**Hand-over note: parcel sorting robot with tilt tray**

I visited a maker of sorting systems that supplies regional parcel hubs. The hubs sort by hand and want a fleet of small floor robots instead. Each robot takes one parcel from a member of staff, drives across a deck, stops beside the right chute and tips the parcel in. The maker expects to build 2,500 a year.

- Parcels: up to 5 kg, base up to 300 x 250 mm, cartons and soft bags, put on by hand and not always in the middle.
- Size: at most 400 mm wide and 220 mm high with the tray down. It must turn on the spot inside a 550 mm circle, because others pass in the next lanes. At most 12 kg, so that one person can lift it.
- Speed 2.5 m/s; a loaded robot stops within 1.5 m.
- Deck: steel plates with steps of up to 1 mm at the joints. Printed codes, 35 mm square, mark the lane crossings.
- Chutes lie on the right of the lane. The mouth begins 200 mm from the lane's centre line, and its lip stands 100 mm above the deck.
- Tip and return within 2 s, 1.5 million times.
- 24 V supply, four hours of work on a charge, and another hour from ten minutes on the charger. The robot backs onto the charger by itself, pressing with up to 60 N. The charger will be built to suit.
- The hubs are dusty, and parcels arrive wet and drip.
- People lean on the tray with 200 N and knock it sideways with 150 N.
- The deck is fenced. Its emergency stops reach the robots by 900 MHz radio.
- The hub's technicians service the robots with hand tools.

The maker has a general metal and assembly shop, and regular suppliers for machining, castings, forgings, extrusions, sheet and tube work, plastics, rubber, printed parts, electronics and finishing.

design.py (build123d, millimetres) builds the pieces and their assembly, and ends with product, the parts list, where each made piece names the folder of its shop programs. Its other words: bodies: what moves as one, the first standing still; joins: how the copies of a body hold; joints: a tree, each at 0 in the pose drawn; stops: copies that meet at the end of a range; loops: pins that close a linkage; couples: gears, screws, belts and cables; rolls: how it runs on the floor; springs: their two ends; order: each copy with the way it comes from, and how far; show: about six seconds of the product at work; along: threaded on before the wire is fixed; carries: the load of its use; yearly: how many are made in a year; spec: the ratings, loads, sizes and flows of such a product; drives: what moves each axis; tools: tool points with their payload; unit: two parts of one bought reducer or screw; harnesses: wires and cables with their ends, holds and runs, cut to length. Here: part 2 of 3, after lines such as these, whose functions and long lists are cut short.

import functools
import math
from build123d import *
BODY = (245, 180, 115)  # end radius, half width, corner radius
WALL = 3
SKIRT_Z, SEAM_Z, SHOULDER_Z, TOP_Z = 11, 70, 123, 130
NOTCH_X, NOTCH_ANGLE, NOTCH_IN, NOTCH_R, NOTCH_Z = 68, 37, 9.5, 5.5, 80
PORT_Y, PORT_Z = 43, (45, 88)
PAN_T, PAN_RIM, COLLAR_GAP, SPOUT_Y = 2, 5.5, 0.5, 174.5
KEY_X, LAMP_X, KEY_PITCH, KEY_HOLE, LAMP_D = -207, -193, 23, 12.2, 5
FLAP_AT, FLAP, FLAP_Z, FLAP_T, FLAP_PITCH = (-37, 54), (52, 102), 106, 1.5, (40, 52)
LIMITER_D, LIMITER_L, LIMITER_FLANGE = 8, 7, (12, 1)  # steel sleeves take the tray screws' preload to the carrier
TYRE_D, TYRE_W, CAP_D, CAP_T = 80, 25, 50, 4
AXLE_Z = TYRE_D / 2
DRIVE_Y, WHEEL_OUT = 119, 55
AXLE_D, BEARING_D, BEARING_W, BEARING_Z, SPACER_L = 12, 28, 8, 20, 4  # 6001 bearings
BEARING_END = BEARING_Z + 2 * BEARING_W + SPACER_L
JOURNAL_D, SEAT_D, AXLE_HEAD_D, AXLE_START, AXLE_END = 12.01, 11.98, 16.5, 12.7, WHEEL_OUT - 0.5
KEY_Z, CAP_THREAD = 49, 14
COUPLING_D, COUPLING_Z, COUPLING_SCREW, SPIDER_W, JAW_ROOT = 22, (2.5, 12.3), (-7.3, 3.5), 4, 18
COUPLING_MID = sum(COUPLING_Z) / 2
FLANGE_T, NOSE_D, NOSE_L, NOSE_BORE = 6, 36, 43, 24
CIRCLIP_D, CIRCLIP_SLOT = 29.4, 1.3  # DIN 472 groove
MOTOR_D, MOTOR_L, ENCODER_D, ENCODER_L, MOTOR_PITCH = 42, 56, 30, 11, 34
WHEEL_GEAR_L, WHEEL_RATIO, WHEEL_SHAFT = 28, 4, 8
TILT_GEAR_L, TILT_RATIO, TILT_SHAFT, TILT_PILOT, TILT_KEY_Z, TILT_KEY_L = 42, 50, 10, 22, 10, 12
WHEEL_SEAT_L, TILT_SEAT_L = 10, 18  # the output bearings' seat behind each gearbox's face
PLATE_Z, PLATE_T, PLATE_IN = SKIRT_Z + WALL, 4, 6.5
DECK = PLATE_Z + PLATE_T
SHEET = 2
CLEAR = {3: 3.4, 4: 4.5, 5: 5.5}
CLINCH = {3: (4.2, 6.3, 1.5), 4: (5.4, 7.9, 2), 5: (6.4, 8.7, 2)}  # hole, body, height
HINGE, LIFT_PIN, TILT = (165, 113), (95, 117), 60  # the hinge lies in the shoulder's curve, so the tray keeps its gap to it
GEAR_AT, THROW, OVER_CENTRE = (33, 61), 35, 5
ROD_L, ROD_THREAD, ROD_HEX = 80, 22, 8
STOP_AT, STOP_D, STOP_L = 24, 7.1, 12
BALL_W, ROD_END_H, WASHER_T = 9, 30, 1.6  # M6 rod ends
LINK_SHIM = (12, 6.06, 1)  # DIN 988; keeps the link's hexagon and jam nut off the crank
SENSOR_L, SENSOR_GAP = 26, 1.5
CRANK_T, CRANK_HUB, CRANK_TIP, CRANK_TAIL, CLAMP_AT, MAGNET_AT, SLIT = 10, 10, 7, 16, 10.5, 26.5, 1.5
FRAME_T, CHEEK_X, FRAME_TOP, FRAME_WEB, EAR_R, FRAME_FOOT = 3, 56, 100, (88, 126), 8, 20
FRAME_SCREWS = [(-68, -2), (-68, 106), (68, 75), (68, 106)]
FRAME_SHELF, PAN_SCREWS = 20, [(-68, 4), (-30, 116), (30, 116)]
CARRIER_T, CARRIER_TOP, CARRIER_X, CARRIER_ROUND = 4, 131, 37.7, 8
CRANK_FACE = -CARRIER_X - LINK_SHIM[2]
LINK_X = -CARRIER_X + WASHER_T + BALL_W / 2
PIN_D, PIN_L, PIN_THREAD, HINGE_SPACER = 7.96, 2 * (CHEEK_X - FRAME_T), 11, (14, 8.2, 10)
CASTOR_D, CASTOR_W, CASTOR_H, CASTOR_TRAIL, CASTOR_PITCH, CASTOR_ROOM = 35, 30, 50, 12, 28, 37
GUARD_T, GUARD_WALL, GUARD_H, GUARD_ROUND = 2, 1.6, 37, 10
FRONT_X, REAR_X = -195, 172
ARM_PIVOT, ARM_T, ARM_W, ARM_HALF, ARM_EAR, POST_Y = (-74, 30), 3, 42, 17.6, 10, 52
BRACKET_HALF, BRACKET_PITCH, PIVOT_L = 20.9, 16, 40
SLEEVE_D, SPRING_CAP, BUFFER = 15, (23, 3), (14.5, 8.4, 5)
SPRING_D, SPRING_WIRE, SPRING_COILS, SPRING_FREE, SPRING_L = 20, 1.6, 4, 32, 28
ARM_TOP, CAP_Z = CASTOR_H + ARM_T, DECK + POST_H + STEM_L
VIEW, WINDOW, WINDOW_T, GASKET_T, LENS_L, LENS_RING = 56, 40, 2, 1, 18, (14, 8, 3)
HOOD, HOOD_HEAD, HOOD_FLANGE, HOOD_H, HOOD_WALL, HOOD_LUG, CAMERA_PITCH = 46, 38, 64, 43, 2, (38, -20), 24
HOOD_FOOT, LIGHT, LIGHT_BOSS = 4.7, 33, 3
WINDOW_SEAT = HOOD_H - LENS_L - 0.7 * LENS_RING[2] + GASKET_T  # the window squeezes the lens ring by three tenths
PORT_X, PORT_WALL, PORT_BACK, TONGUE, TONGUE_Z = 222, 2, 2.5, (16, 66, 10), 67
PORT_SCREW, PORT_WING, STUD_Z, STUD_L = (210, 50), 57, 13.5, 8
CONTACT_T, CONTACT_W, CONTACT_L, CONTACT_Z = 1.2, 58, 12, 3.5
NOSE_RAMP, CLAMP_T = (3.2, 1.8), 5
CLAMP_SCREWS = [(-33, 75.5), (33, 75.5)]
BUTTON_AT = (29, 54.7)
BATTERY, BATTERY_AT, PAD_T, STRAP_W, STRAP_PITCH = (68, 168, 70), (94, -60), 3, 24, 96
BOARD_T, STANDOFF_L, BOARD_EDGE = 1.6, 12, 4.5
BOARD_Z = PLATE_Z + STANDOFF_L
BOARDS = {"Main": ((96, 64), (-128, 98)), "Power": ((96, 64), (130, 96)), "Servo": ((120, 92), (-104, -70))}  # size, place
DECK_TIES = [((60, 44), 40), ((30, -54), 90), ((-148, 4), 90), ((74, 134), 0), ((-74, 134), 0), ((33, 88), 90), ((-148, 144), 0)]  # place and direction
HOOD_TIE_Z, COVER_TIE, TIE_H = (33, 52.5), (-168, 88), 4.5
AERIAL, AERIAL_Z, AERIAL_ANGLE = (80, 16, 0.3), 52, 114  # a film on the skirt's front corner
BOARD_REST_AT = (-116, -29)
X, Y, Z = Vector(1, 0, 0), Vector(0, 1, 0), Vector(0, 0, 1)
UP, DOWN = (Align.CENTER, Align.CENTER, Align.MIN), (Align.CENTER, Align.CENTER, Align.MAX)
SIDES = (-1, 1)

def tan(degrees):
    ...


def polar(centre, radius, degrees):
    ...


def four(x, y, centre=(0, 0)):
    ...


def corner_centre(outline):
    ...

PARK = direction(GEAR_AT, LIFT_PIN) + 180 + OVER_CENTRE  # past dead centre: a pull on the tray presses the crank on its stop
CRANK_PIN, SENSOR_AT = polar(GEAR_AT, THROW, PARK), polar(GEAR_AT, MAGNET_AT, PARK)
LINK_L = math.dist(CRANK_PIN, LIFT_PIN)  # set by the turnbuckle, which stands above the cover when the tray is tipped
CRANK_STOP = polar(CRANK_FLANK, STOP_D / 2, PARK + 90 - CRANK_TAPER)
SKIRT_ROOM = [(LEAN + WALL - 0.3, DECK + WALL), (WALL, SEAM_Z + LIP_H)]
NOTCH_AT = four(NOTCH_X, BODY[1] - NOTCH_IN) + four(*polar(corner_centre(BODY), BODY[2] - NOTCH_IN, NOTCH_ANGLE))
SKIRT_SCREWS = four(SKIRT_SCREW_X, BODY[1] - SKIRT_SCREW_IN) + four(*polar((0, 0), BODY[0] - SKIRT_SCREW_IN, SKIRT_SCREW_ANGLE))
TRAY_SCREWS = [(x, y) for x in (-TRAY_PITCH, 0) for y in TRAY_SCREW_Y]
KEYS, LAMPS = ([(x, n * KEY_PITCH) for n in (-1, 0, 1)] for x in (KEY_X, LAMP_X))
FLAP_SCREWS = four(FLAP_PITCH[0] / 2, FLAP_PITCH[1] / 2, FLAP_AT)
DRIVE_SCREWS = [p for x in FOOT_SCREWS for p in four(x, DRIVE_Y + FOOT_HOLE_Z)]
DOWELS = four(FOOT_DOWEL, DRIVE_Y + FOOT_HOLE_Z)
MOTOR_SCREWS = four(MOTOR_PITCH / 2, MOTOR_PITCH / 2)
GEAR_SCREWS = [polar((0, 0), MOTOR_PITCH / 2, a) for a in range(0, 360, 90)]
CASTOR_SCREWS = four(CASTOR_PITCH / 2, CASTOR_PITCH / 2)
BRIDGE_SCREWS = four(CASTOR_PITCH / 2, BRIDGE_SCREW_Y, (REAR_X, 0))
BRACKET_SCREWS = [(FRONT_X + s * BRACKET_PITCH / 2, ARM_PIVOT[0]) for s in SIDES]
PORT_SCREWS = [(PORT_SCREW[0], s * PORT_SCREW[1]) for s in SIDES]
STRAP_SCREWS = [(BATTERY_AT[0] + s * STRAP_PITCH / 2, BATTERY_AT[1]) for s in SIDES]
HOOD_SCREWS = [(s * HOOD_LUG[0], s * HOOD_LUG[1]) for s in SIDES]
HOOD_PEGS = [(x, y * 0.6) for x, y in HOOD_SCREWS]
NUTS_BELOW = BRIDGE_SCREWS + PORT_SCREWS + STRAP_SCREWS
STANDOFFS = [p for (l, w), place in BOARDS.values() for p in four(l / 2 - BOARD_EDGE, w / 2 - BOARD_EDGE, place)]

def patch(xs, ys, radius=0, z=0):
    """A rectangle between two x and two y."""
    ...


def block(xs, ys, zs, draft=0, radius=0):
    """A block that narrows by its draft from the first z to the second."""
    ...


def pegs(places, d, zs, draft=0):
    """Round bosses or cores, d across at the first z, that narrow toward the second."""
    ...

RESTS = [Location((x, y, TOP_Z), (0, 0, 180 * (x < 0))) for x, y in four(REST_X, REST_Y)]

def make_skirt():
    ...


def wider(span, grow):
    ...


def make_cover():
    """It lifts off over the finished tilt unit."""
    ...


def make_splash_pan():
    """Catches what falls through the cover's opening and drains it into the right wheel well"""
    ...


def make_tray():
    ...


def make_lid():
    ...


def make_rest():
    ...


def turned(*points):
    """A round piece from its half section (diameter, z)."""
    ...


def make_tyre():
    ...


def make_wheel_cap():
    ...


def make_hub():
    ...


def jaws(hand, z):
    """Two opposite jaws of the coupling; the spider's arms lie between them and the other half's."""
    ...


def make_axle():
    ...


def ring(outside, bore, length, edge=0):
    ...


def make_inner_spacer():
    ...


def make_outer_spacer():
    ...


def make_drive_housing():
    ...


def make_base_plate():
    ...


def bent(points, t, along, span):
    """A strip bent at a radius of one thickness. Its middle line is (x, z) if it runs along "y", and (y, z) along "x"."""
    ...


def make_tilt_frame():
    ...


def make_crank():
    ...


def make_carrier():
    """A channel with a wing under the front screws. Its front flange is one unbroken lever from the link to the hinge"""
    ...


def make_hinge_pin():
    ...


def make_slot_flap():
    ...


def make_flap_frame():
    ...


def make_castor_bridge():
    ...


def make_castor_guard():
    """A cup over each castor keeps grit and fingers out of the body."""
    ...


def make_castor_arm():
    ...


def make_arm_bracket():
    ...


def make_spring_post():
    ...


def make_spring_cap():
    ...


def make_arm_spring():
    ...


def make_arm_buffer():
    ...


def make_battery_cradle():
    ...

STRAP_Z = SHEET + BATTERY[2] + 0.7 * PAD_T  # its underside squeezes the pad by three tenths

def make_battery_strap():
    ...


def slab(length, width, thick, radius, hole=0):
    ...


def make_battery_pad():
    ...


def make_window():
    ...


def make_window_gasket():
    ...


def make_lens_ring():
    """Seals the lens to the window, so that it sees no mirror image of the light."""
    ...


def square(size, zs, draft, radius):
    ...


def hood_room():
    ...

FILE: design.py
def make_camera_hood():
    lens_screws = [(0, s * CAMERA_PITCH / 2) for s in SIDES]
    with BuildPart() as hood:
        add(square(HOOD_FLANGE, (0, HOOD_FOOT), 1.5, 5))
        add(square(HOOD, (HOOD_FOOT, WINDOW_SEAT + HOOD_WALL), 1.5, 5))
        add(square(HOOD_HEAD, (WINDOW_SEAT, HOOD_H), 1, 5))
        for x, y in HOOD_SCREWS:
            add(block((x * 0.75, x + math.copysign(5, x)), (y * 0.4, y + math.copysign(5, y)), (0, 2.5), 1.5, 2))
        add(hood_room(), mode=Mode.SUBTRACT)
        add(pegs(HOOD_PEGS, 3.8, (0, -2.5), 1))
        add(pegs(lens_screws, 7, (HOOD_H - HOOD_WALL, HOOD_H - HOOD_WALL - LIGHT_BOSS), 1))
        add(pegs(HOOD_SCREWS, CLEAR[3], (0, 2.5), -1), mode=Mode.SUBTRACT)
        add(pegs(lens_screws, CLEAR[3], (HOOD_H - HOOD_WALL - LIGHT_BOSS, HOOD_H), 0.6), mode=Mode.SUBTRACT)
        add(pegs([(0, 0)], 14.4, (HOOD_H - HOOD_WALL, HOOD_H), 1), mode=Mode.SUBTRACT)
        add(block((11.5, 16.2), (-5, 5), (HOOD_H - HOOD_WALL, HOOD_H), 1, 1), mode=Mode.SUBTRACT)  # for the light's wires
    return hood.part


def blade_bed(s):
    """A blade's slot in the back wall, and its recess in the tongue."""
    return block(wider((-CONTACT_W / 2, CONTACT_W / 2), 0.2), (TONGUE_Z + s * CONTACT_Z, TONGUE_Z + s * TONGUE[2] / 2), (CONTACT_L + 0.2, -PORT_BACK), -0.55)


def make_port():
    """Built on its back wall: z points out of the robot, y is the height."""
    (low, high), (deep, wide, thick), back = PORT_Z, TONGUE, -PORT_BACK
    half, studs = PORT_Y - 0.3, [(0, TONGUE_Z + s * STUD_Z) for s in SIDES]
    with BuildPart() as port:
        add(block((-half, half), (low + 0.3, high - 0.3), (0, 25), 0.6, 3.5))
        add(block((PORT_WALL - half, half - PORT_WALL), (low + 0.3 + PORT_WALL, high - 0.3 - PORT_WALL), (0, 26), -0.6, 1.5), mode=Mode.SUBTRACT)
        with Locations(Plane((0, 0, -PORT_X), z_dir=Y)):
            Cylinder(BODY[0] - 1.7, 200, mode=Mode.INTERSECT)
        with BuildSketch():
            right = [(PORT_WING, DECK), (PORT_WING, 62), (PORT_Y + 2, high + 2)]
            Polygon(*right, *[(-x, y) for x, y in reversed(right)], align=None)
            fillet(vertices().filter_by(lambda v: v.Y > DECK + 1), 4)
        extrude(amount=back)
        add(block((-wide / 2, wide / 2), (TONGUE_Z - thick / 2, TONGUE_Z + thick / 2), (0, deep), 0.55, 2.5))
        tip = port.faces().filter_by(Plane.XY).filter_by_position(Axis.Z, deep - 0.1, deep + 0.1)[0]
        chamfer(tip.edges(), NOSE_RAMP[1], NOSE_RAMP[0], reference=tip)  # leads the charger's jaws on to the blades, which lie sunk behind it
        add(block((2 - wide / 2, wide / 2 - 2), (TONGUE_Z - 1.7, TONGUE_Z + 1.7), (back, deep - 3.5), 0.7, 1), mode=Mode.SUBTRACT)
        add(pegs(studs, 8.6, (-STUD_L, back), -1))
        add(pegs(studs, 5, (-STUD_L, -1.6)), mode=Mode.SUBTRACT)
        for s in SIDES:
            add(blade_bed(s), mode=Mode.SUBTRACT)
            # slotted foot and its gusset
            add(block((s * (PORT_SCREW[1] - 7), s * PORT_WING), (DECK, DECK + 3), (back, -19), 0.55))
            add(block((s * PORT_SCREW[1] - 2.2, s * PORT_SCREW[1] + 2.2), (DECK - 1, DECK + 4), (PORT_SCREW[0] - PORT_X + 2.3, -20), -1), mode=Mode.SUBTRACT)
            loft([patch((s * (PORT_WING - 2.2), s * (PORT_WING - 0.3)), (DECK + 2, 60), z=back), patch((s * (PORT_WING - 2), s * (PORT_WING - 0.5)), (DECK + 2, DECK + 5), z=-18)])
        add([pegs([BUTTON_AT], KEY_HOLE, (back, 0)), pegs(CLAMP_SCREWS, 3.2, (back, 0))], mode=Mode.SUBTRACT)
    return port.part


def make_contact():
    """The blade lies on z = 0 and points along +x; x = 0 is the port's back wall."""
    t, stud = CONTACT_T, STUD_Z - CONTACT_Z
    with BuildPart() as contact:
        add(bent([(0, t / 2), (-STUD_L - t / 2, t / 2), (-STUD_L - t / 2, stud + 6)], t, "y", (-7, 7)))
        extrude(patch((-PORT_BACK, CONTACT_L), (-CONTACT_W / 2, CONTACT_W / 2), 1.5), amount=t)
        with Locations(Plane((0, 0, stud), z_dir=X)):
            Hole(CLEAR[4] / 2)
    return contact.part


def make_contact_clamp():
    """Lies behind the port's wall and takes the charger's push on the blades' shoulders"""
    (y, z), low = CLAMP_SCREWS[1], TONGUE_Z - CONTACT_Z - CONTACT_T
    with BuildPart() as clamp:
        with BuildSketch():
            add(patch((-y - 5, y + 5), (low, z + 5), 2))
            add([patch((-12, 12), (TONGUE_Z + s * 3, TONGUE_Z + s * 20), 1) for s in SIDES], mode=Mode.SUBTRACT)
            with Locations(*CLAMP_SCREWS):
                Circle(1.2, mode=Mode.SUBTRACT)
        extrude(amount=CLAMP_T)
    return clamp.part


def board(name):
    length, width = BOARDS[name][0]
    with BuildPart() as piece:
        add(slab(length, width, BOARD_T, 3))
        with GridLocations(length - 2 * BOARD_EDGE, width - 2 * BOARD_EDGE, 2, 2):
            Hole(1.6)
    return piece.part


def make_main_board():
    return board("Main")


def make_power_board():
    return board("Power")


def make_servo_board():
    return board("Servo")


def make_light_board():
    with BuildPart() as piece:
        add(slab(LIGHT, LIGHT, BOARD_T, 3))
        Hole(7.5)
        with GridLocations(0, CAMERA_PITCH, 1, 2):
            Hole(1.6)
    return piece.part


# Bought parts
HEADS = {  # head diameter, head height, key
    "ISO7380": {3: (5.7, 1.65, 2), 4: (7.6, 2.2, 2.5), 5: (9.5, 2.75, 3), 6: (10.5, 3.3, 4)},
    "ISO4762": {3: (5.5, 3, 2.5), 4: (7, 4, 3)},
    "ISO10642": {5: (11.2, 3.1, 3)},
    "TAPPING": {2.9: (5.5, 2.4, 0)},
}


@functools.cache
def make_screw(kind, d, length):
    head, high, key = HEADS[kind][d]
    top = 0 if kind == "ISO10642" else high
    with BuildPart() as screw:
        Cylinder(d / 2, length, align=DOWN)
        chamfer(screw.edges().sort_by(Axis.Z)[0], 0.12 * d if key else 0.38 * d)
        if kind == "ISO10642":
            Cone(d / 2, head / 2, high, align=DOWN)
        else:
            Cylinder(head / 2, high, align=UP)
            fillet(screw.edges().sort_by(Axis.Z)[-1], {"ISO7380": 0.8, "ISO4762": 0.1, "TAPPING": 0.5}[kind] * high)
        with BuildSketch(Plane.XY.offset(top)):
            if key:
                RegularPolygon(key / 2, 6, major_radius=False)
            else:
                Rectangle(d, 0.7)
                Rectangle(0.7, d)
        extrude(amount=-0.4 * d, mode=Mode.SUBTRACT)
    return screw.part


@functools.cache
def make_nut(d, across, high, collar=0):
    with BuildPart() as nut:
        with BuildSketch():
            RegularPolygon(across / 2, 6, major_radius=False)
        extrude(amount=high)
        Cylinder(0.46 * across, high + collar, align=UP)
        Hole(d / 2)
    return nut.part


@functools.cache
def make_press_nut(d):
    hole, body, high = CLINCH[d]
    return turned((d, -0.9), (hole, -0.9), (hole, 0), (body, 0), (body, high), (d, high))


@functools.cache
def make_insert(d, length):
    return turned((d, 0), (d, -length), (d + 1, -length), (d + 1, 0))


def make_tray_sleeve():
    flange, thick = LIMITER_FLANGE
    neck = LIMITER_L - thick
    return turned((CLEAR[5], 0), (LIMITER_D - 0.3, 0), (LIMITER_D, 0.6), (LIMITER_D, neck), (flange, neck), (flange, LIMITER_L), (CLEAR[5], LIMITER_L))


def make_key(size, length):
    with BuildPart() as key:
        with BuildSketch():
            SlotOverall(length, size)
        extrude(amount=size)
    return key.part


def make_bearing_inner():
    return ring(17.1, AXLE_D, BEARING_W)


def make_bearing_outer():
    w = BEARING_W
    return turned((BEARING_D, 0), (BEARING_D, w), (23.5, w), (23.5, w - 0.3), (17.3, w - 0.3), (17.3, 0.3), (23.5, 0.3), (23.5, 0))


def make_circlip():
    with BuildPart() as clip:
        with BuildSketch():
            Circle(CIRCLIP_D / 2)
            with Locations((0, -0.5)):
                Circle(CIRCLIP_D / 2 - 2.4, mode=Mode.SUBTRACT)
            with Locations((-4.8, -11.2), (4.8, -11.2)):
                Circle(2.2)
                Circle(1, mode=Mode.SUBTRACT)
            Rectangle(5.4, CIRCLIP_D, align=(Align.CENTER, Align.MAX), mode=Mode.SUBTRACT)
        extrude(amount=1.2)
    return clip.part


def gear_case(length, seat, pilot, shaft, screws, flange):
    """A planetary gearbox's case; its face lies on z = 0."""
    with BuildPart() as case:
        Cylinder(MOTOR_D / 2 - 0.1, length, align=DOWN)
        if flange:
            add(block((-MOTOR_D / 2, MOTOR_D / 2), (-MOTOR_D / 2, MOTOR_D / 2), (-flange, 0), radius=4))
        Cylinder(pilot / 2 - 0.01, 2, align=UP)
        chamfer(case.edges().sort_by(Axis.Z)[-1], 0.4)
        Hole(shaft / 2 + 0.05)
        add(pegs([(0, 0)], 29, (-length, -seat)), mode=Mode.SUBTRACT)
        add(pegs(screws, 4, (0, -8)), mode=Mode.SUBTRACT)
    return case.part


def make_wheel_gearbox():
    return gear_case(WHEEL_GEAR_L, WHEEL_SEAT_L, BEARING_D, WHEEL_SHAFT, MOTOR_SCREWS, 8)


def make_tilt_gearbox():
    return gear_case(TILT_GEAR_L, TILT_SEAT_L, TILT_PILOT, TILT_SHAFT, GEAR_SCREWS, 0)


def planet_carrier(length, seat, shaft, end):
    return turned((0, end), (shaft - 1, end), (shaft - 0.01, end - 0.5), (shaft - 0.01, -seat - 0.1), (28, -seat - 0.1), (28, 0.1 - length), (10, 0.1 - length), (10, 11 - length), (0, 11 - length))


def make_wheel_gear_output():
    with BuildPart() as output:
        add(planet_carrier(WHEEL_GEAR_L, WHEEL_SEAT_L, WHEEL_SHAFT, COUPLING_Z[1]))
        with BuildSketch(Plane((WHEEL_SHAFT / 2 - 1.2, 0, COUPLING_MID), x_dir=Z, z_dir=X)):
            SlotOverall(8.2, 2)
        extrude(amount=2, mode=Mode.SUBTRACT)
    return output.part


def make_coupling_hub():
    with BuildPart() as hub:
        add(pegs([(0, 0)], COUPLING_D, COUPLING_Z))
        extrude(jaws(-1, COUPLING_Z[1]), amount=JAW_ROOT - AXLE_START)
        Hole(WHEEL_SHAFT / 2)
        add(block((0, WHEEL_SHAFT / 2 + 1), (-1, 1), (0, JAW_ROOT)), mode=Mode.SUBTRACT)  # DIN 6885 keyway
        add(block((-COUPLING_D, 0), (-0.5, 0.5), COUPLING_Z), mode=Mode.SUBTRACT)
        with Locations(Plane((COUPLING_SCREW[0], 0, COUPLING_MID), z_dir=Y)):
            Hole(1.5)
            add([pegs([(0, 0)], CLEAR[3], (0, COUPLING_D)), pegs([(0, 0)], 6, (COUPLING_SCREW[1], COUPLING_D))], mode=Mode.SUBTRACT)
    return hub.part


def make_spider():
    with BuildPart() as spider:
        with BuildSketch():
            Rectangle(COUPLING_D, SPIDER_W)
            Rectangle(SPIDER_W, COUPLING_D)
            Circle(AXLE_HEAD_D / 2, mode=Mode.INTERSECT)
        extrude(amount=JAW_ROOT - COUPLING_Z[1] - 0.2)
    return spider.part


def make_tilt_gear_output():
    with BuildPart() as output:
        add(planet_carrier(TILT_GEAR_L, TILT_SEAT_L, TILT_SHAFT, CHEEK_X + CRANK_FACE - 0.4))
        with BuildSketch(Plane((TILT_SHAFT / 2 - 1.8, 0, TILT_KEY_Z), x_dir=Z, z_dir=X)):
            SlotOverall(TILT_KEY_L + 0.2, 3)
        extrude(amount=3, mode=Mode.SUBTRACT)
    return output.part


@functools.cache
def make_motor_stator():
    """Case, stack and end shields; the front face lies on z = 0."""
    d, back = MOTOR_D, -MOTOR_L
    return turned((5.1, 0), (d, 0), (d, -7), (d - 1, -7), (d - 1, back + 10), (d, back + 10), (d, back + 1), (d - 2, back), (5.1, back), (5.1, back + 8), (22, back + 8), (22, -7), (5.1, -7))


@functools.cache
def make_motor_rotor():
    """Magnet rotor with the sun pinion's blank in front and the encoder's disc behind."""
    back = -MOTOR_L
    return turned((0, 10), (9, 10), (9, 1), (5, 1), (5, -7.1), (21, -7.1), (21, back + 8.1), (5, back + 8.1), (5, back - 4), (22, back - 4), (22, back - 5), (0, back - 5))


@functools.cache
def make_encoder():
    back, end = -MOTOR_L, -MOTOR_L - ENCODER_L
    with BuildPart() as encoder:
        add(turned((0, end), (ENCODER_D - 2, end), (ENCODER_D, end + 1), (ENCODER_D, back), (26, back), (26, end + 3), (0, end + 3)))
        add(block((-9.5, 9.5), (13.2, 20), (end + 2, back - 2), radius=0.5))  # socket
    return encoder.part


def make_rod_end():
    with BuildPart() as eye:
        Cylinder(9, 6.75, rotation=(90, 0, 0))
        fillet(eye.edges().filter_by(GeomType.CIRCLE), 1)
        add(turned((0, -7), (6, -7), (10, -13), (10, -ROD_END_H), (0, -ROD_END_H)))
        with BuildSketch(Plane.XY.offset(-ROD_END_H)):
            RegularPolygon(5.5, 6, major_radius=False)
        extrude(amount=5)
        add(pegs([(0, 0)], 6, (-ROD_END_H, 12 - ROD_END_H)), mode=Mode.SUBTRACT)
        Sphere(6.38, mode=Mode.SUBTRACT)
    return eye.part


def make_rod_end_ball():
    with BuildPart() as ball:
        Sphere(6.35)
        Box(13, 13, BALL_W, mode=Mode.INTERSECT)
        Hole(3)
    return ball.part


def make_link_rod():
    with BuildPart() as rod:
        Cylinder(3, ROD_L)
        with BuildSketch():
            RegularPolygon(ROD_HEX / 2, 6, major_radius=False)
        extrude(amount=ROD_L / 2 - ROD_THREAD, both=True)
    return rod.part


def make_bush(d, flange, length):
    return turned((d + 0.04, 1), (flange, 1), (flange, 0), (d + 2, 0), (d + 2, 1.5 - length), (d + 1.6, 1 - length), (d + 0.04, 1 - length))


def make_home_sensor():
    return turned((0, 0), (5, 0), (5, -SENSOR_L), (0, -SENSOR_L))


def make_castor_plate():
    with BuildPart() as plate:
        add(block((-19, 19), (-19, 19), (-3, 0), radius=4))
        add(turned((0, -3), (26, -3), (26, -8), (7, -8), (7, -13), (10, -13), (10, -15), (0, -15)))
        with Locations(*CASTOR_SCREWS):
            Hole(CLEAR[4] / 2)
    return plate.part


def make_castor_fork():
    axle = CASTOR_D / 2 + GUARD_T - CASTOR_H
    with BuildPart() as fork:
        add(pegs([(0, 0)], 26, (-8.1, -12)))
        with BuildSketch(Plane.XZ):
            Polygon((-9, -11), (-9, -18), (CASTOR_TRAIL - 4, axle - 7), (CASTOR_TRAIL + 8, axle - 7), (CASTOR_TRAIL + 8, -20), (10, -11), align=None)
            fillet(vertices().filter_by(lambda v: v.Y < -12), 5)
        extrude(amount=6, both=True)
        with Locations(Plane((CASTOR_TRAIL, 0, axle), z_dir=Y), Plane((CASTOR_TRAIL, 0, axle), z_dir=-Y)):
            add(turned((0, 0), (6, 0), (6, CASTOR_W / 2 - 1.4), (10, CASTOR_W / 2 - 1.4), (9, CASTOR_W / 2), (0, CASTOR_W / 2)))
        add(turned((0, -8), (7.1, -8), (7.1, -12.9), (10.2, -12.9), (10.2, -15.2), (0, -15.2)), mode=Mode.SUBTRACT)
    return fork.part


def make_castor_wheel():
    out = CASTOR_W / 2
    with BuildPart() as wheel:
        add(turned((6.1, 6.2), (CASTOR_D, 6.2), (CASTOR_D, out), (24, out), (24, out - 1.5), (6.1, out - 1.5)))
        fillet([e for e in wheel.edges().filter_by(GeomType.CIRCLE) if e.radius > 15], 2)
    return wheel.part


def make_pivot_screw():
    with BuildPart() as screw:
        add(turned((0, -9.5), (4, -9.5), (5, -9), (5, 0), (6, 0), (6, PIVOT_L), (10, PIVOT_L), (10, PIVOT_L + 4.5), (0, PIVOT_L + 4.5)))
        with BuildSketch(Plane.XY.offset(PIVOT_L + 4.5)):
            RegularPolygon(1.5, 6, major_radius=False)
        extrude(amount=-2.4, mode=Mode.SUBTRACT)
    return screw.part


def make_battery():
    with BuildPart() as pack:
        Box(*BATTERY, align=UP)
        fillet(pack.edges(), 3)
    return pack.part


def make_camera():
    with BuildPart() as camera:
        add(slab(22, 32, 12, 2))
        add(turned((0, 0), (14, 0), (14, -LENS_L), (8, -LENS_L), (7, 0.5 - LENS_L), (0, 0.5 - LENS_L)))
        add(block((-7, 7), (5, 11), (12, 14)))  # socket
        with GridLocations(0, CAMERA_PITCH, 1, 2):
            Hole(1.5, 8)
    return camera.part


def make_button_body():
    with BuildPart() as body:
        add(turned((0, -18), (10.5, -18), (10.5, -12), (12, -12), (12, 0), (14, 0), (14, 0.8), (12.6, 1.5), (9.1, 1.5), (9.1, -1), (10, -1), (10, -4.5), (0, -4.5)))
        with GridLocations(5, 0, 2, 1):
            add(block((-0.25, 0.25), (-1, 1), (-23, -18)))
    return body.part


def make_button():
    return turned((0, 1.8), (9, 1.8), (9, -1), (9.9, -1), (9.9, -3), (0, -3))


def make_lamp():
    with BuildPart() as lamp:
        add(turned((0, 2.8), (3, 2.8), (3, 0.8), (6.5, 0.8), (6.5, 0), (LAMP_D - 0.1, 0), (LAMP_D - 0.1, -WALL - 0.05), (LAMP_D + 0.7, -WALL - 0.05), (LAMP_D - 1, -10), (0, -10)))
        fillet(lamp.edges().sort_by(Axis.Z)[-1], 1.3)
    return lamp.part


def make_aerial():
    """Bent to the skirt's inner wall, round the centre of its corner."""
    (length, width, thick), ((foot, low), (head, high)) = AERIAL, SKIRT_ROOM
    wall = [(BODY[2] - foot + (foot - head) * (z - low) / (high - low), z) for z in (AERIAL_Z, AERIAL_Z + width)]
    arc = math.degrees(length / wall[0][0])
    with BuildPart() as aerial:
        with BuildSketch(Plane.XZ):
            Polygon(*wall, *[(r - thick, z) for r, z in reversed(wall)], align=None)
        revolve(axis=Axis.Z, revolution_arc=arc)
    return aerial.part.rotate(Axis.Z, -arc / 2)


def make_board_rest():
    """Backs the servo board where the motors' plugs are pushed in."""
    with BuildPart() as rest:
        add(slab(13, 13, 1.5, 1.5))
        Cylinder(2.5, BOARD_Z - DECK, align=UP)
    return rest.part


def make_tie_mount():
    with BuildPart() as mount:
        add(slab(13, 13, 1.5, 1.5))
        add(block((-3.5, 3.5), (-2.5, 2.5), (1.5, TIE_H)))
        add(block((-2, 2), (-3, 3), (1.5, 3.2)), mode=Mode.SUBTRACT)
    return mount.part


def at(x, y, z, axis=Z, across=None):
    return Location(Plane((x, y, z), x_dir=across, z_dir=axis))


def on(places, z, axis=Z):
    return [at(x, y, z, axis) for x, y in places]


def each(places, piece, offsets=(Pos(),)):
    return [place * offset * piece for place in places for offset in offsets]


def up(*heights):
    return [Pos(0, 0, z) for z in heights]


DRIVES = [at(0, s * DRIVE_Y, AXLE_Z, Y * s, X * -s) for s in SIDES]
AXLES = [place * Rot(0, 0, -90) for place in DRIVES]
CRANK_WAY = Vector(0, *polar((0, 0), 1, PARK))
LINK_WAY = (Vector(0, *LIFT_PIN) - Vector(0, *CRANK_PIN)).normalized()
TILT_DRIVE, TILT_OUTPUT, CRANK = at(-CHEEK_X, *GEAR_AT, X, Y), at(-CHEEK_X, *GEAR_AT, X, CRANK_WAY), at(CRANK_FACE, *GEAR_AT, -X, CRANK_WAY)
EYES = [at(LINK_X, *pin, LINK_WAY * s, X.cross(LINK_WAY)) for s, pin in zip(SIDES, (CRANK_PIN, LIFT_PIN))]
PINS = [at(LINK_X, *pin, X, Y) for pin in (CRANK_PIN, LIFT_PIN)]
CASTORS = [Pos(x, 0, CASTOR_H - GUARD_T) for x in (FRONT_X, REAR_X)]
CONTACTS = [Location((PORT_X, 0, TONGUE_Z), (turn, 0, 0)) for turn in (0, 180)]
BUTTON = at(PORT_X, *BUTTON_AT, X, Y)
STOP_KEY, SIDE_KEYS = Pos(*KEYS[1], TOP_Z), on(KEYS[::2], TOP_Z)
WINDOW_Z = DECK + WINDOW_SEAT - GASKET_T
FLAP_TOP = FLAP_Z + 0.85 * FLAP_T
LIGHT_Z = DECK + HOOD_H - HOOD_WALL - LIGHT_BOSS
AERIAL_CENTRE = four(*corner_centre(BODY))[1]
TIE_MOUNTS = [
    *[Location((*place, DECK), (0, 0, way)) for place, way in DECK_TIES],
    *[at(side / 2 - (z - DECK - foot) * tan(draft), 0, z, (1, 0, tan(draft)), Y) for side, foot, draft, z in zip((HOOD, HOOD_HEAD), (HOOD_FOOT, WINDOW_SEAT), (1.5, 1), HOOD_TIE_Z)],
    at(*COVER_TIE, TOP_Z - WALL, -Z, Y),
]

if __name__ == "__main__":
    assembly = Compound(children=[
        Pos(0, 0, PLATE_Z) * make_base_plate(),  # Base plate-1
        *each(on(NUTS_BELOW, PLATE_Z, -Z), make_press_nut(4)),  # Press nut M4
        *each(on(FRAME_SCREWS, DECK + FRAME_T), make_press_nut(5)),  # Press nut M5
        *each(on(HOOD_SCREWS, PLATE_Z, -Z), make_press_nut(3)),  # Press nut M3
        *each(on(STANDOFFS, PLATE_Z), ring(4.2, 3, STANDOFF_L)),  # Standoff
        *each(on(DOWELS, PLATE_Z), ring(4, 0, 10, 0.4)),  # Dowel
        *each(DRIVES, make_drive_housing()),  # Drive housing
        *each(on(DRIVE_SCREWS, PLATE_Z, -Z), make_screw("ISO7380", 5, 10)),  # Drive screw
        *each(DRIVES, make_bearing_outer(), up(BEARING_Z, BEARING_END - BEARING_W)),  # Bearing outer
        *each(DRIVES, make_bearing_inner(), up(BEARING_Z, BEARING_END - BEARING_W)),  # Bearing inner
        *each(DRIVES, make_outer_spacer(), up(BEARING_Z + BEARING_W)),  # Outer spacer
        *each(DRIVES, make_inner_spacer(), up(BEARING_Z + BEARING_W, BEARING_END)),  # Inner spacer
        *each(DRIVES, make_circlip(), up(BEARING_Z - 1.25)),  # Circlip
        *each(AXLES, make_axle()),  # Axle
        *each(AXLES, make_key(4, 8), [at(AXLE_D / 2 - 2.5, 0, KEY_Z, X, Z)]),  # Wheel key
        *each(AXLES, make_spider(), up(COUPLING_Z[1] + 0.1)),  # Spider
        *each(AXLES, make_coupling_hub()),  # Coupling hub
        *each(AXLES, make_screw("ISO4762", 3, 10), [at(*COUPLING_SCREW, COUPLING_MID, Y)]),  # Coupling screw
        *each(AXLES, make_key(2, 8), [at(WHEEL_SHAFT / 2 - 1.2, 0, COUPLING_MID, X, Z)]),  # Coupling key
        *each(AXLES, make_hub()),  # Hub
        *each(AXLES, make_tyre()),  # Tyre
        *each(AXLES, make_wheel_cap(), up(WHEEL_OUT)),  # Wheel cap
        *each(AXLES, make_screw("ISO10642", 5, 16), up(WHEEL_OUT + CAP_T)),  # Wheel screw
        *each(DRIVES, make_wheel_gearbox()),  # Wheel gearbox
        *each(AXLES, make_wheel_gear_output()),  # Wheel gear output
        *each(DRIVES, make_motor_stator(), up(-WHEEL_GEAR_L)),  # Wheel motor stator
        *each(DRIVES, make_motor_rotor(), up(-WHEEL_GEAR_L)),  # Wheel motor rotor
        *each(DRIVES, make_encoder(), up(-WHEEL_GEAR_L)),  # Wheel encoder
        *each(DRIVES, make_screw("ISO4762", 4, 12), on(MOTOR_SCREWS, FLANGE_T)),  # Motor screw
        Pos(0, 0, WINDOW_Z) * make_window_gasket(),  # Window gasket-1

        Pos(0, 0, WINDOW_Z - WINDOW_T) * make_window(),  # Window-1
        Pos(0, 0, WINDOW_Z) * make_lens_ring(),  # Lens ring-1
        Pos(0, 0, DECK) * make_camera_hood(),  # Camera hood-1
        *each(on(HOOD_SCREWS, DECK + 2.5), make_screw("ISO7380", 3, 8)),  # Hood screw
        Pos(0, 0, DECK + HOOD_H) * make_camera(),  # Camera-1
        at(0, 0, LIGHT_Z, -Z, X) * make_light_board(),  # Light board-1
        *[at(0, s * CAMERA_PITCH / 2, LIGHT_Z - BOARD_T, -Z) * make_screw("ISO7380", 3, 12) for s in SIDES],  # Camera screw
        *each(CASTORS, make_castor_plate()),  # Castor plate
        *each(CASTORS, make_castor_fork()),  # Castor fork
        *each(CASTORS, make_castor_wheel(), [at(CASTOR_TRAIL, 0, CASTOR_D / 2 + GUARD_T - CASTOR_H, Y * s) for s in SIDES]),  # Castor wheel
        *each(CASTORS, make_castor_guard()),  # Castor guard
        *[place * seat * make_screw("ISO7380", 4, 14) for place, t in zip(CASTORS, (ARM_T, SHEET)) for seat in on(CASTOR_SCREWS, GUARD_T + t)],  # Castor screw
        *each(CASTORS, make_nut(4, 7, 3.2, 1.8), on(CASTOR_SCREWS, -3, -Z)),  # Castor nut
        Pos(REAR_X, 0) * make_castor_bridge(),  # Castor bridge-1
        *each(on(BRIDGE_SCREWS, DECK + SHEET), make_screw("ISO7380", 4, 8)),  # Bridge screw
        Pos(FRONT_X, 0) * make_castor_arm(),  # Castor arm-1
        Pos(FRONT_X, ARM_PIVOT[0]) * make_arm_bracket(),  # Arm bracket-1
        *[at(FRONT_X + s * ARM_HALF, *ARM_PIVOT, X * s) * make_bush(6, 12, 4) for s in SIDES],  # Arm bush
        *each(on(BRACKET_SCREWS, DECK + SHEET), make_press_nut(4)),  # Bracket nut
        *each(on(BRACKET_SCREWS, PLATE_Z, -Z), make_screw("ISO7380", 4, 10)),  # Bracket screw
        at(FRONT_X + BRACKET_HALF - SHEET, *ARM_PIVOT, -X) * make_pivot_screw(),  # Pivot screw-1
        at(FRONT_X + BRACKET_HALF, *ARM_PIVOT, X) * make_nut(5, 8, 4.7, 1.5),  # Pivot nut-1
        Pos(FRONT_X, POST_Y, DECK) * make_spring_post(),  # Spring post-1
        at(FRONT_X, POST_Y, PLATE_Z, -Z) * make_screw("ISO7380", 4, 10),  # Post screw-1
        Pos(FRONT_X, POST_Y, ARM_TOP) * make_arm_spring(),  # Arm spring-1
        Pos(FRONT_X, POST_Y, CAP_Z) * make_spring_cap(),  # Spring cap-1
        Pos(FRONT_X, POST_Y, CAP_Z - BUFFER[2]) * make_arm_buffer(),  # Arm buffer-1
        Pos(FRONT_X, POST_Y, ARM_TOP + SPRING_L + SPRING_CAP[1]) * make_screw("ISO4762", 4, 25),  # Spring screw-1
        Pos() * make_tilt_frame(),  # Tilt frame-1
        *each(on(FRAME_SCREWS, PLATE_Z, -Z), make_screw("ISO7380", 5, 10)),  # Frame screw
        at(-CHEEK_X, *CRANK_STOP, X) * ring(STOP_D, 5, STOP_L),  # Crank stop-1
        Pos() * make_splash_pan(),  # Splash pan-1
        *each(on(PAN_SCREWS, FRAME_TOP - FRAME_T, -Z), make_press_nut(4)),  # Pan nut
        *each(on(PAN_SCREWS, FRAME_TOP + PAN_T), make_screw("ISO7380", 4, 8)),  # Pan screw
        TILT_DRIVE * make_tilt_gearbox(),  # Tilt gearbox-1
        TILT_OUTPUT * make_tilt_gear_output(),  # Tilt gear output-1
        TILT_DRIVE * Pos(0, 0, -TILT_GEAR_L) * make_motor_stator(),  # Tilt motor stator-1
        TILT_DRIVE * Pos(0, 0, -TILT_GEAR_L) * make_motor_rotor(),  # Tilt motor rotor-1
        TILT_DRIVE * Pos(0, 0, -TILT_GEAR_L) * make_encoder(),  # Tilt encoder-1
        *each([TILT_DRIVE], make_screw("ISO7380", 4, 8), on(GEAR_SCREWS, FRAME_T)),  # Gearbox screw
        TILT_OUTPUT * at(TILT_SHAFT / 2 - 1.8, 0, TILT_KEY_Z, X, Z) * make_key(3, TILT_KEY_L),  # Crank key-1
        CRANK * make_crank(),  # Crank-1
        CRANK * at(-CLAMP_AT, CRANK_HUB, CRANK_T / 2, Y) * make_screw("ISO4762", 4, 20),  # Clamp screw-1
        CRANK * Pos(MAGNET_AT, 0, CRANK_T - 3) * ring(6, 0, 3, 0.2),  # Home magnet-1
        at(CRANK_FACE - CRANK_T - SENSOR_GAP, *SENSOR_AT, X) * make_home_sensor(),  # Home sensor-1
        *[at(FRAME_T / 2 * (1 + s) - CHEEK_X, *SENSOR_AT, X * s, X.cross(CRANK_WAY)) * make_nut(5, 8, 2.7) for s in SIDES],  # Sensor nut
        EYES[0] * make_rod_end(),  # Rod end-1
        EYES[1] * make_rod_end(),  # Left-hand rod end-1
        PINS[0] * make_rod_end_ball(),  # Rod end ball-1
        PINS[1] * make_rod_end_ball(),  # Left-hand rod end ball-1
        EYES[0] * Pos(0, 0, -ROD_END_H - 3) * make_nut(6, 10, 3),  # Jam nut-1
        EYES[1] * Pos(0, 0, -ROD_END_H - 3) * make_nut(6, 10, 3),  # Left-hand jam nut-1
        EYES[1] * Pos(0, 0, -LINK_L / 2) * make_link_rod(),  # Link rod-1
        *each(PINS, ring(12, 6.4, WASHER_T), up(-CARRIER_X - LINK_X)),  # Link washer
        at(CRANK_FACE, *CRANK_PIN, X) * ring(*LINK_SHIM),  # Link shim-1
        PINS[0] * Pos(0, 0, BALL_W / 2) * make_screw("ISO7380", 6, 20),  # Link screw-1
        PINS[1] * Pos(0, 0, BALL_W / 2) * make_screw("ISO7380", 6, 25),  # Lift screw-1
        at(-CARRIER_X - CARRIER_T, *LIFT_PIN, -X, Y) * make_nut(6, 10, 5.2, 1.8),  # Link nut-1
        at(PORT_X, 0, 0, X, Y) * make_port(),  # Port-1
        *each(on(PORT_SCREWS, DECK + 2.95), make_screw("ISO7380", 4, 10)),  # Port screw
        *each(CONTACTS, make_contact(), up(CONTACT_Z)),  # Contact
        at(PORT_X - PORT_BACK - CLAMP_T, 0, 0, X, Y) * make_contact_clamp(),  # Contact clamp-1
        *[at(PORT_X, y, z, X) * make_screw("TAPPING", 2.9, 9.5) for y, z in CLAMP_SCREWS],  # Contact clamp screw
        *each(CONTACTS, make_insert(4, 5), [at(-STUD_L, 0, STUD_Z, -X)]),  # Contact insert
        *each(CONTACTS, make_screw("ISO7380", 4, 6), [at(-STUD_L - CONTACT_T, 0, STUD_Z, -X)]),  # Contact screw
        BUTTON * make_button_body(),  # Power switch-1
        BUTTON * make_button(),  # Power button-1
        BUTTON * Pos(0, 0, -5.5) * make_nut(12, 14, 3),  # Switch nut-1
        Pos(*BATTERY_AT, DECK) * make_battery_cradle(),  # Battery cradle-1
        Pos(*BATTERY_AT, DECK + SHEET) * make_battery(),  # Battery-1
        Pos(*BATTERY_AT, DECK + STRAP_Z - PAD_T) * make_battery_pad(),  # Battery pad-1
        Pos(*BATTERY_AT, DECK) * make_battery_strap(),  # Battery strap-1
        *each(on(STRAP_SCREWS, DECK + 2 * SHEET), make_screw("ISO7380", 4, 10)),  # Strap screw
        Pos(*BOARDS["Main"][1], BOARD_Z) * make_main_board(),  # Main board-1
        Pos(*BOARDS["Power"][1], BOARD_Z) * make_power_board(),  # Power board-1
        Pos(*BOARDS["Servo"][1], BOARD_Z) * make_servo_board(),  # Servo board-1
        *each(on(STANDOFFS, BOARD_Z + BOARD_T), make_screw("ISO7380", 3, 8)),  # Board screw
        Pos(*BOARD_REST_AT, DECK) * make_board_rest(),  # Board rest-1
        *each(TIE_MOUNTS, make_tie_mount()),  # Tie mount
        Pos() * make_skirt(),  # Skirt-1
        *each(on(NOTCH_AT, NOTCH_Z - WALL), make_insert(4, 8)),  # Skirt insert
        *each(on(SKIRT_SCREWS, DECK, -Z), make_insert(4, 8)),  # Ledge insert
        *each(on(SKIRT_SCREWS, PLATE_Z, -Z), make_screw("ISO7380", 4, 12)),  # Skirt screw
        Pos() * make_cover(),  # Cover-1
        *each(on(NOTCH_AT, NOTCH_Z), make_screw("ISO7380", 4, 10)),  # Cover screw
        Location((*AERIAL_CENTRE, 0), (0, 0, AERIAL_ANGLE)) * make_aerial(),  # Aerial-1
        *each(on(LAMPS, TOP_Z), make_lamp()),  # Lamp
        STOP_KEY * make_button_body(),  # Stop switch-1
        STOP_KEY * make_button(),  # Stop button-1
        STOP_KEY * Pos(0, 0, -WALL - 3) * make_nut(12, 14, 3),  # Stop nut-1
        *each(SIDE_KEYS, make_button_body()),  # Mode switch
        *each(SIDE_KEYS, make_button()),  # Mode button
        *each(SIDE_KEYS, make_nut(12, 14, 3), up(-WALL - 3)),  # Mode nut
        Pos(*FLAP_AT, FLAP_Z) * make_slot_flap(),  # Slot flap-1
        Pos(*FLAP_AT, FLAP_TOP) * make_flap_frame(),  # Flap frame-1
        *each(on(FLAP_SCREWS, FLAP_TOP + SHEET), make_screw("TAPPING", 2.9, 9.5)),  # Flap screw
        *each(RESTS, make_rest()),  # Rest
        *each(RESTS, make_screw("TAPPING", 2.9, 13), up(3)),  # Rest screw
        Pos() * make_carrier(),  # Carrier-1
        *[at(s * (CARRIER_X + CARRIER_T), *HINGE, X * s) * make_bush(8, 15, 5.5) for s in SIDES],  # Hinge bush
        at(-PIN_L / 2, *HINGE, X) * make_hinge_pin(),  # Hinge pin-1
        *[at(s * PIN_L / 2, *HINGE, X * -s) * ring(*HINGE_SPACER) for s in SIDES],  # Hinge spacer
        *[at(s * CHEEK_X, *HINGE, X * s) * make_screw("ISO7380", 4, 12) for s in SIDES],  # Hinge screw
        Pos() * make_lid(),  # Lid-1
        Pos() * make_tray(),  # Tray-1
        *each(on(TRAY_SCREWS, CARRIER_TOP - CARRIER_T, -Z), make_press_nut(5)),  # Carrier nut
        *each(on(TRAY_SCREWS, CARRIER_TOP), make_tray_sleeve()),  # Tray sleeve
        *each(on(TRAY_SCREWS, CARRIER_TOP + LIMITER_L), make_screw("ISO7380", 5, 16)),  # Tray screw
    ])


def motor_ends(kind, n):
    """A servo motor's phase leads and its encoder's socket."""
    frame = Plane(DRIVES[n - 1] * Pos(0, 0, -WHEEL_GEAR_L) if kind == "Wheel" else TILT_DRIVE * Pos(0, 0, -TILT_GEAR_L))
    end = lambda part, by, y, z: {"on": f"{kind} {part}-{n}", "by": by, "at": list(frame.from_local_coords((0, y, z))), "out": list(frame.y_dir), "row": list(frame.x_dir)}
    return end("motor stator", "lead", MOTOR_D / 2, 6 - MOTOR_L) | {"pitch": 2}, end("encoder", "JST PH 7", 20, -MOTOR_L - ENCODER_L / 2)


def socket(name, ref, **more):
    return {"board": f"{name} board-1", "ref": ref, **more}


def mount_tie(n, bundle):
    frame = Plane(TIE_MOUNTS[n - 1])
    return {"tie": f"Tie mount-{n}", "at": list(frame.from_local_coords((0, 0, TIE_H + bundle / 2))), "along": list(frame.x_dir)}


def wires(first, second, size, nets, start=(1, 1)):
    """Pin to pin; nets: (net, colour, amps)."""
    return [[net, f"{first}.{start[0] + i}", f"{second}.{start[1] + i}", f"{size} {colour}", amps] for i, (net, colour, amps) in enumerate(nets)]


def phases(channel, first, second):
    return wires(first, second, "AWG18 silicone", [(f"{channel}_{p}_OUT", colour, 3.3) for p, colour in zip("UVW", ("yellow", "green", "blue"))])


def feedback(channel, first, second):
    signals = zip(("A", "B", "HU", "HV", "HW"), ("white", "grey", "yellow", "green", "blue"))
    return wires(first, second, "AWG26", [("+5V", "red", 0.06), ("GND", "black", 0.06), *[(f"{channel}_{name}", colour, 0.01) for name, colour in signals]])


def supply(net, first, second, amps):
    return wires(first, second, "AWG14 silicone", [("GND", "black", amps), (net, "red", amps)])


def harness(name, ends, runs, holds=None, **content):
    return {"name": name, "after": "Battery cradle-1", "ends": ends, "holds": holds or {}, "runs": runs, **content}


LEFT_MOTOR, RIGHT_MOTOR, TILT_MOTOR = motor_ends("Wheel", 1), motor_ends("Wheel", 2), motor_ends("Tilt", 1)
PACK_END = BATTERY_AT[1] + BATTERY[1] / 2
LIGHT_PLUG = {"by": "JST SM 2", "at": [36, 6, 84], "row": [1, 0, 0]}
COVER_PLUG = {"by": "Micro-Fit 2x6", "at": [-108, 148, 52], "row": [0, 1, 0], "after": "@cover"}
AERIAL_FEED = [*polar(AERIAL_CENTRE, BODY[2] - WALL - 0.8, AERIAL_ANGLE), AERIAL_Z + AERIAL[1] / 2]
LABELLED = {"keyed": "labelled, and each lead is cut to reach its own socket"}
TILT_FITTED = {"after": "Frame screw-4"}
PANEL = {  # the cover's lamps and buttons, in the order of their pins
    **{f"lamp {n}": [(f"LAMP{n}", "red", 0.01), ("GND", "black", 0.01)] for n in (1, 2, 3)},
    **{f"mode {n}": [(f"KEY{n}", "white", 0.01), ("GND", "black", 0.01)] for n in (1, 2)},
    "stop": [("RUN", "yellow", 0.01), ("DRIVE_ON", "orange", 0.01)],
}

#   BAT  24 V, 15 A fuse, AWG14: battery to power board J1.
#   CHG  27 V, 8 A, 10 A fuse, AWG16: charging contacts to power board J2; they are dead until the main board closes the charging switch.
#   VM   24 V, 10 A, 11 A at peak (the tray tips only at a standstill), AWG14 in a wrap of its own: power board J3 to servo board J1.
#   +5V  0.7 A: converter on the power board, fed from BAT or CHG through diodes, a slow 2 A fuse and the power button; main board, camera and light.
#   +12V, +5V and +3V3 of the servo board, 0.3 A: gate drivers, encoders, home sensor and controller.
# Stops. The robots work on a fenced deck, whose emergency stops and gates act on all of them by radio.
#   On that stop or on loss of the link, the drives brake under control, in 1.1 m from 3 m/s, and only then DRIVE_ON falls.
#   The stop button keeps a standing robot still while it is handled: it breaks DRIVE_ON by its own contact, as do a pulled cover plug and a dead main board.
#   DRIVE_ON holds two cut-offs in series, a transistor and a relay; the power button breaks the relay's coil too. The relay's back contact
#   puts 1 ohm across VM, never across the pack: it stops the loaded robot in about 2 m, and lets a raised tray down slowly.
# Motors take 3.3 A, 5.5 A at peak, through AWG18 with a 7 A fuse in each lead; none has a holding brake.
#   Left wheel:  bridge L, servo board J4 (Wheel motors); encoder and Hall sensors J7 (Wheel feedback).
#   Right wheel: bridge R, servo board J3 (Wheel motors); encoder and Hall sensors J6 (Wheel feedback).
#   Tilt:        bridge T, servo board J2 (Tilt motor); encoder and Hall sensors J5, home sensor J9 (Tilt feedback).
#   Camera, its trigger and the light: main board J3 (Control, Light). Thermistor: power board J6. Aerial: main board J4.
#   Lamps, stop button and mode buttons: main board J5 (Cover lead, Lamps). CAN: main board J2 to servo board J8.
HARNESSES = [
    harness("Battery", {"plug": socket("Power", "J1", **LABELLED), "pack": {"on": "Battery-1", "by": "lead", "at": [108, PACK_END, 76], "out": [0, 1, 0], "row": [1, 0, 0], "pitch": 4}},
            [["pack", 80, [120, 58, 78], "plug"]], wires=supply("BAT", "plug", "pack", 10), after="Strap screw-2"),
    harness("Thermistor", {"plug": socket("Power", "J6"), "pack": {"on": "Battery-1", "by": "lead", "at": [119, PACK_END, 56], "out": [0, 1, 0], "row": [1, 0, 0], "pitch": 1.5}},
            [["pack", 65, [135, 52, 56], "plug"]], wires=[["NTC", "plug.1", "pack.1", "AWG26 white", 0.01], ["GND", "plug.3", "pack.2", "AWG26 black", 0.01]], after="Strap screw-2"),
    harness("Charging", {
        "plug": socket("Power", "J2"),
        **{name: {"on": f"Contact-{n}", "by": "ring M4", "at": [PORT_X - STUD_L - CONTACT_T, 0, TONGUE_Z + s * STUD_Z], "out": out, "row": [-1, 0, 0]}
           for name, n, s, out in (("plus", 1, 1, [0, 1, 0]), ("minus", 2, -1, [0, 0.8, 0.6]))},
    }, [["plus", 40, "fork"], ["minus", 46, "fork"], {"via": ["fork", 80, [170, 72, 76], "plug"], "cover": "sleeve"}],
        {"fork": {"at": [206, 48, 77], "along": [-0.5, 0.87, 0]}},
        wires=[["GND", "plug.1", "minus.1", "AWG16 silicone black", 8], ["CHG", "plug.2", "plus.1", "AWG16 silicone red", 8]]),
    harness("Button", {"plug": socket("Power", "J5"), "switch": {"on": "Power switch-1", "by": "solder", "at": [PORT_X - 23, *BUTTON_AT], "out": [-1, 0, 0], "row": [0, 1, 0], "pitch": 5}},
            [["switch", 90, [182, 50, 58], [176, 80, 55], "plug"]], wires=wires("plug", "switch", "AWG24", [("VLOGIC", "red", 0.2), ("VON", "orange", 0.2)])),
    harness("Drive", {"source": socket("Power", "J3"), "supply": socket("Servo", "J1")}, [
        ["source", 95, [88, 62, 68], [76, 54, 36], "floor"],
        {"via": ["floor", 110, [47, 20, 27], [45, -12, 28], "side", 150, [29, -84, 46], [6, -90, 72], [-34, -83, 74], "supply"], "cover": "spiral"},
    ], {"floor": mount_tie(1, 7), "side": mount_tie(2, 7)}, wires=supply("VM", "source", "supply", 10)),
    harness("Wheel motors", {"left": LEFT_MOTOR[0], "right": RIGHT_MOTOR[0], "left bridge": socket("Servo", "J4", **LABELLED), "right bridge": socket("Servo", "J3", **LABELLED)}, [
        ["right", 105, [16, 42, 78], [31, 34, 52], "hood", 130, [32, -36, 46], [12, -56, 70], "join"], ["left", 44, "join"], ["join", 62, "left bridge"], ["join", 98, [-90, -42, 70], "right bridge"],
    ], {"hood": mount_tie(8, 4.8), "join": {"at": [-32, -50, 76], "along": [-1, 0, 0]}}, wires=phases("L", "left bridge", "left") + phases("R", "right bridge", "right")),
    harness("Wheel feedback", {"left": LEFT_MOTOR[1], "right": RIGHT_MOTOR[1], "left input": socket("Servo", "J7", **LABELLED), "right input": socket("Servo", "J6", **LABELLED)}, [
        ["right", 85, [14, 32, 82], [27, 24, 62], "hood"], ["hood", 85, [26, -30, 66], "join"], ["left", 55, [2, -38, 88], "join"],
        {"via": ["join", 80, [-30, -90, 84], "fork"], "cover": "spiral"}, ["fork", 45, "left input"], ["fork", 75, [-92, -110, 60], "right input"],
    ], {"hood": mount_tie(9, 4.6), "join": {"at": [0, -60, 88], "along": [-0.6, -0.8, 0]}, "fork": {"at": [-54, -106, 72], "along": [-0.8, -0.3, -0.5]}},
        wires=feedback("L", "left input", "left") + feedback("R", "right input", "right")),
    harness("CAN", {"main": socket("Main", "J2"), "servo": socket("Servo", "J8")},
            [{"via": ["main", 85, [-159, 62, 46], [-152, 42, 28], "floor", 100, [-151, -18, 38], [-153, -60, 50], "servo"], "cover": "twisted"}], {"floor": mount_tie(3, 2.2)},
            wires=wires("main", "servo", "AWG26", [("CANH", "yellow", 0.05), ("CANL", "green", 0.05), ("GND", "black", 0.05)])),
    # The trunk crosses the right drive's nose, where the tilt frame's cheeks arch over it
    harness("Control", {
        "power": socket("Power", "J4"), "main": socket("Main", "J1"), "vision": socket("Main", "J3"), "light": LIGHT_PLUG | {"out": [0, 1, 0], "mates": "Light.plug"},
        "camera": {"on": "Camera-1", "by": "JST PH 5", "at": [0, 8, DECK + HOOD_H + 14], "out": [0, 0, 1], "row": [1, 0, 0]},
    }, [
        {"via": ["power", 105, [89, 108, 58], [98, 134, 48], [92, 136, 29], "rear", 45, "branch", 130, [0, 133, 64], [-36, 134, 44], "front", 50, [-94, 135, 34], "fork"], "cover": "spiral"},
        ["fork", 60, [-94, 112, 68], "main"], ["fork", 80, [-103, 96, 68], "vision"],
        {"via": ["branch", 90, [27, 122, 66], [32, 107, 40], "floor", 90, [34, 66, 44], [28, 70, 76], "join"], "cover": "spiral"}, ["camera", 62, [4, 20, 94], "join"], ["light", 42, "join"],
    ], {
        "rear": mount_tie(4, 4.6), "front": mount_tie(5, 5.4), "floor": mount_tie(6, 4), "branch": {"at": [36, 134, 45], "along": [-0.6, 0, 0.8]},
        "join": {"at": [22, 52, 90], "along": [0.3, 0.95, 0]}, "fork": {"at": [-98, 128, 58], "along": [0, -0.6, 0.8]},
    }, wires=wires("power", "main", "AWG24", [("+5V", "red", 0.7), ("GND", "black", 0.7)])
        + wires("power", "main", "AWG26", [("SDA", "blue", 0.01), ("SCL", "yellow", 0.01), ("DRIVE_ON", "orange", 0.01), ("CHARGE_ON", "violet", 0.01), ("DOCK", "grey", 0.01), ("NTC", "white", 0.01)], (3, 3))
        + wires("vision", "camera", "AWG26", [("+5V", "red", 0.2), ("GND", "black", 0.2), ("CAM_TX", "green", 0.01), ("CAM_RX", "white", 0.01), ("STROBE", "yellow", 0.01)])
        + wires("vision", "light", "AWG26", [("+5V", "red", 0.15), ("FLASH", "blue", 0.15)], (6, 1))),
    harness("Light", {"pads": socket("Light", "J1", out=[0, 0, 1], after="Light board-1"), "plug": LIGHT_PLUG | {"out": [0, -1, 0], "mates": "Control.light"}},
            [["pads", 60, [15, -8, 97], [22, -22, 97], [30, -18, 96], "plug"]], wires=wires("plug", "pads", "AWG26", [("+5V", "red", 0.15), ("FLASH", "blue", 0.15)])),
    harness("Aerial", {"radio": socket("Main", "J4", exit=[0, 1, 0]), "aerial": {"on": "Aerial-1", "by": "lead", "at": AERIAL_FEED, "out": [*polar((0, 0), -1, AERIAL_ANGLE), 0]}},
            [["radio", 70, [-166, 142, 46], "aerial"]], cables=[{"kind": "coax 1.13", "d": 1.13, "from": "radio", "to": "aerial"}]),
    harness("Tilt motor", {"bridge": socket("Servo", "J2", **LABELLED, **TILT_FITTED), "motor": TILT_MOTOR[0]},
            [["motor", 115, [-148, 12, 96], [-143, -22, 76], "bridge"]], wires=phases("T", "bridge", "motor"), after="Clamp screw-1"),
    harness("Tilt feedback", {
        "encoder": TILT_MOTOR[1], "input": socket("Servo", "J5", **LABELLED, **TILT_FITTED), "home input": socket("Servo", "J9", **TILT_FITTED),
        "home": {"on": "Home sensor-1", "by": "lead", "at": [CRANK_FACE - CRANK_T - SENSOR_GAP - SENSOR_L, *SENSOR_AT], "out": [-1, 0, 0], "row": [0, 1, 0], "pitch": 1.4},
    }, [
        ["home", 20, "gearbox", 100, [-144, 2, 52], "join"], ["encoder", 95, [-160, 16, 100], [-159, -14, 72], "join"],
        {"via": ["join", 23, "fork"], "cover": "spiral"}, ["fork", 60, [-160, -88, 56], "home input"], ["fork", 80, [-146, -100, 60], "input"],
    ], {
        "gearbox": {"tie": "Tilt gearbox-1", "at": [-94, *polar(GEAR_AT, MOTOR_D / 2 + 1.2, PARK)], "along": [1, 0, 0]},
        "join": {"at": [-158, -34, 61], "along": [0, -1, 0]}, "fork": {"at": [-158, -56, 61], "along": [0, -1, 0]},
    }, wires=feedback("T", "input", "encoder") + wires("home input", "home", "AWG26", [("+5V", "brown", 0.01), ("GND", "blue", 0.01), ("HOME", "black", 0.01)]), after="Clamp screw-1"),
    # The cover's one lead is long enough to lay the cover upside down beside the robot, and parts there at a latching plug pair
    harness("Cover lead", {"board": socket("Main", "J5"), "plug": COVER_PLUG | {"out": [-1, 0, 0], "mates": "Lamps.plug"}},
            [{"via": ["board", 145, [-146, 88, 64], [-176, 122, 52], [-170, 142, 28], "floor", 50, "plug"], "cover": "sleeve"}], {"floor": mount_tie(7, 4.8)},
            wires=wires("board", "plug", "AWG26", [net for pair in PANEL.values() for net in pair])),
    harness("Lamps", {
        "plug": COVER_PLUG | {"out": [1, 0, 0], "mates": "Cover lead.plug"},
        **{f"lamp {n}": {"on": f"Lamp-{n}", "by": "lead", "at": [*place, TOP_Z - 10], "out": [0, 0, -1], "row": [0, 1, 0], "pitch": 1.5} for n, place in enumerate(LAMPS, 1)},
        **{name: {"on": copy, "by": "solder", "at": [*place, TOP_Z - 23], "out": [0, 0, -1], "row": [1, 0, 0], "pitch": 5}
           for name, copy, place in zip(("mode 1", "stop", "mode 2"), ("Mode switch-1", "Stop switch-1", "Mode switch-2"), KEYS)},
    }, [
        ["lamp 1", 80, "fork"], ["lamp 2", 60, "fork"], ["lamp 3", 34, "fork"], ["mode 1", 80, "fork"], ["stop", 60, "fork"], ["mode 2", 38, "fork"],
        {"via": ["fork", 60, [-173, 62, 104], "roof", 220, [-160, 130, 114], [-120, 150, 104], [-80, 150, 92], [-72, 149, 68], "plug"], "cover": "sleeve"},
    ], {"fork": {"at": [-180, 40, 97], "along": [0.4, 0.9, 0.15]}, "roof": mount_tie(10, 4.8)},
        wires=[wire for n, (end, pair) in enumerate(PANEL.items()) for wire in wires("plug", end, "AWG26", pair, (2 * n + 1, 1))], after="Mode nut-2"),
]


def copies(name, *numbers):
    """The copies with these numbers; one number alone counts up to it."""
    return [f"{name}-{n}" for n in (range(1, numbers[0] + 1) if len(numbers) == 1 else numbers)]


def put(names, way=None, travel=40):
    step = {"put": [names] if isinstance(names, str) else names}
    return step | {"from": list(way), "travel": travel} if way is not None else step


def group(name, steps, way, travel):
    return [{"group": name, "steps": steps}, put(f"@{name}", way, travel)]


def hinge(name, parent, point, axis, **more):
    return {"name": name, "type": "hinge", "on": parent, "moves": name, "at": list(point), "axis": list(axis), **more}


def thread(d, start, end, male=False, pitch=None):
    return {"male": male, "d": d, "pitch": pitch or {3: 0.5, 4: 0.7, 5: 0.8, 6: 1}[d], "from": list(start), "to": list(end)}


def unit(name, material, finish, grams, *threads):
    return {"bought": name, "material": material, "finish": finish, "grams": grams} | ({"threads": list(threads)} if threads else {})


def gearmotor(kind, n):
    return [f"{kind} {part}-{n}" for part in ("gearbox", "gear output", "motor stator", "motor rotor", "encoder")]
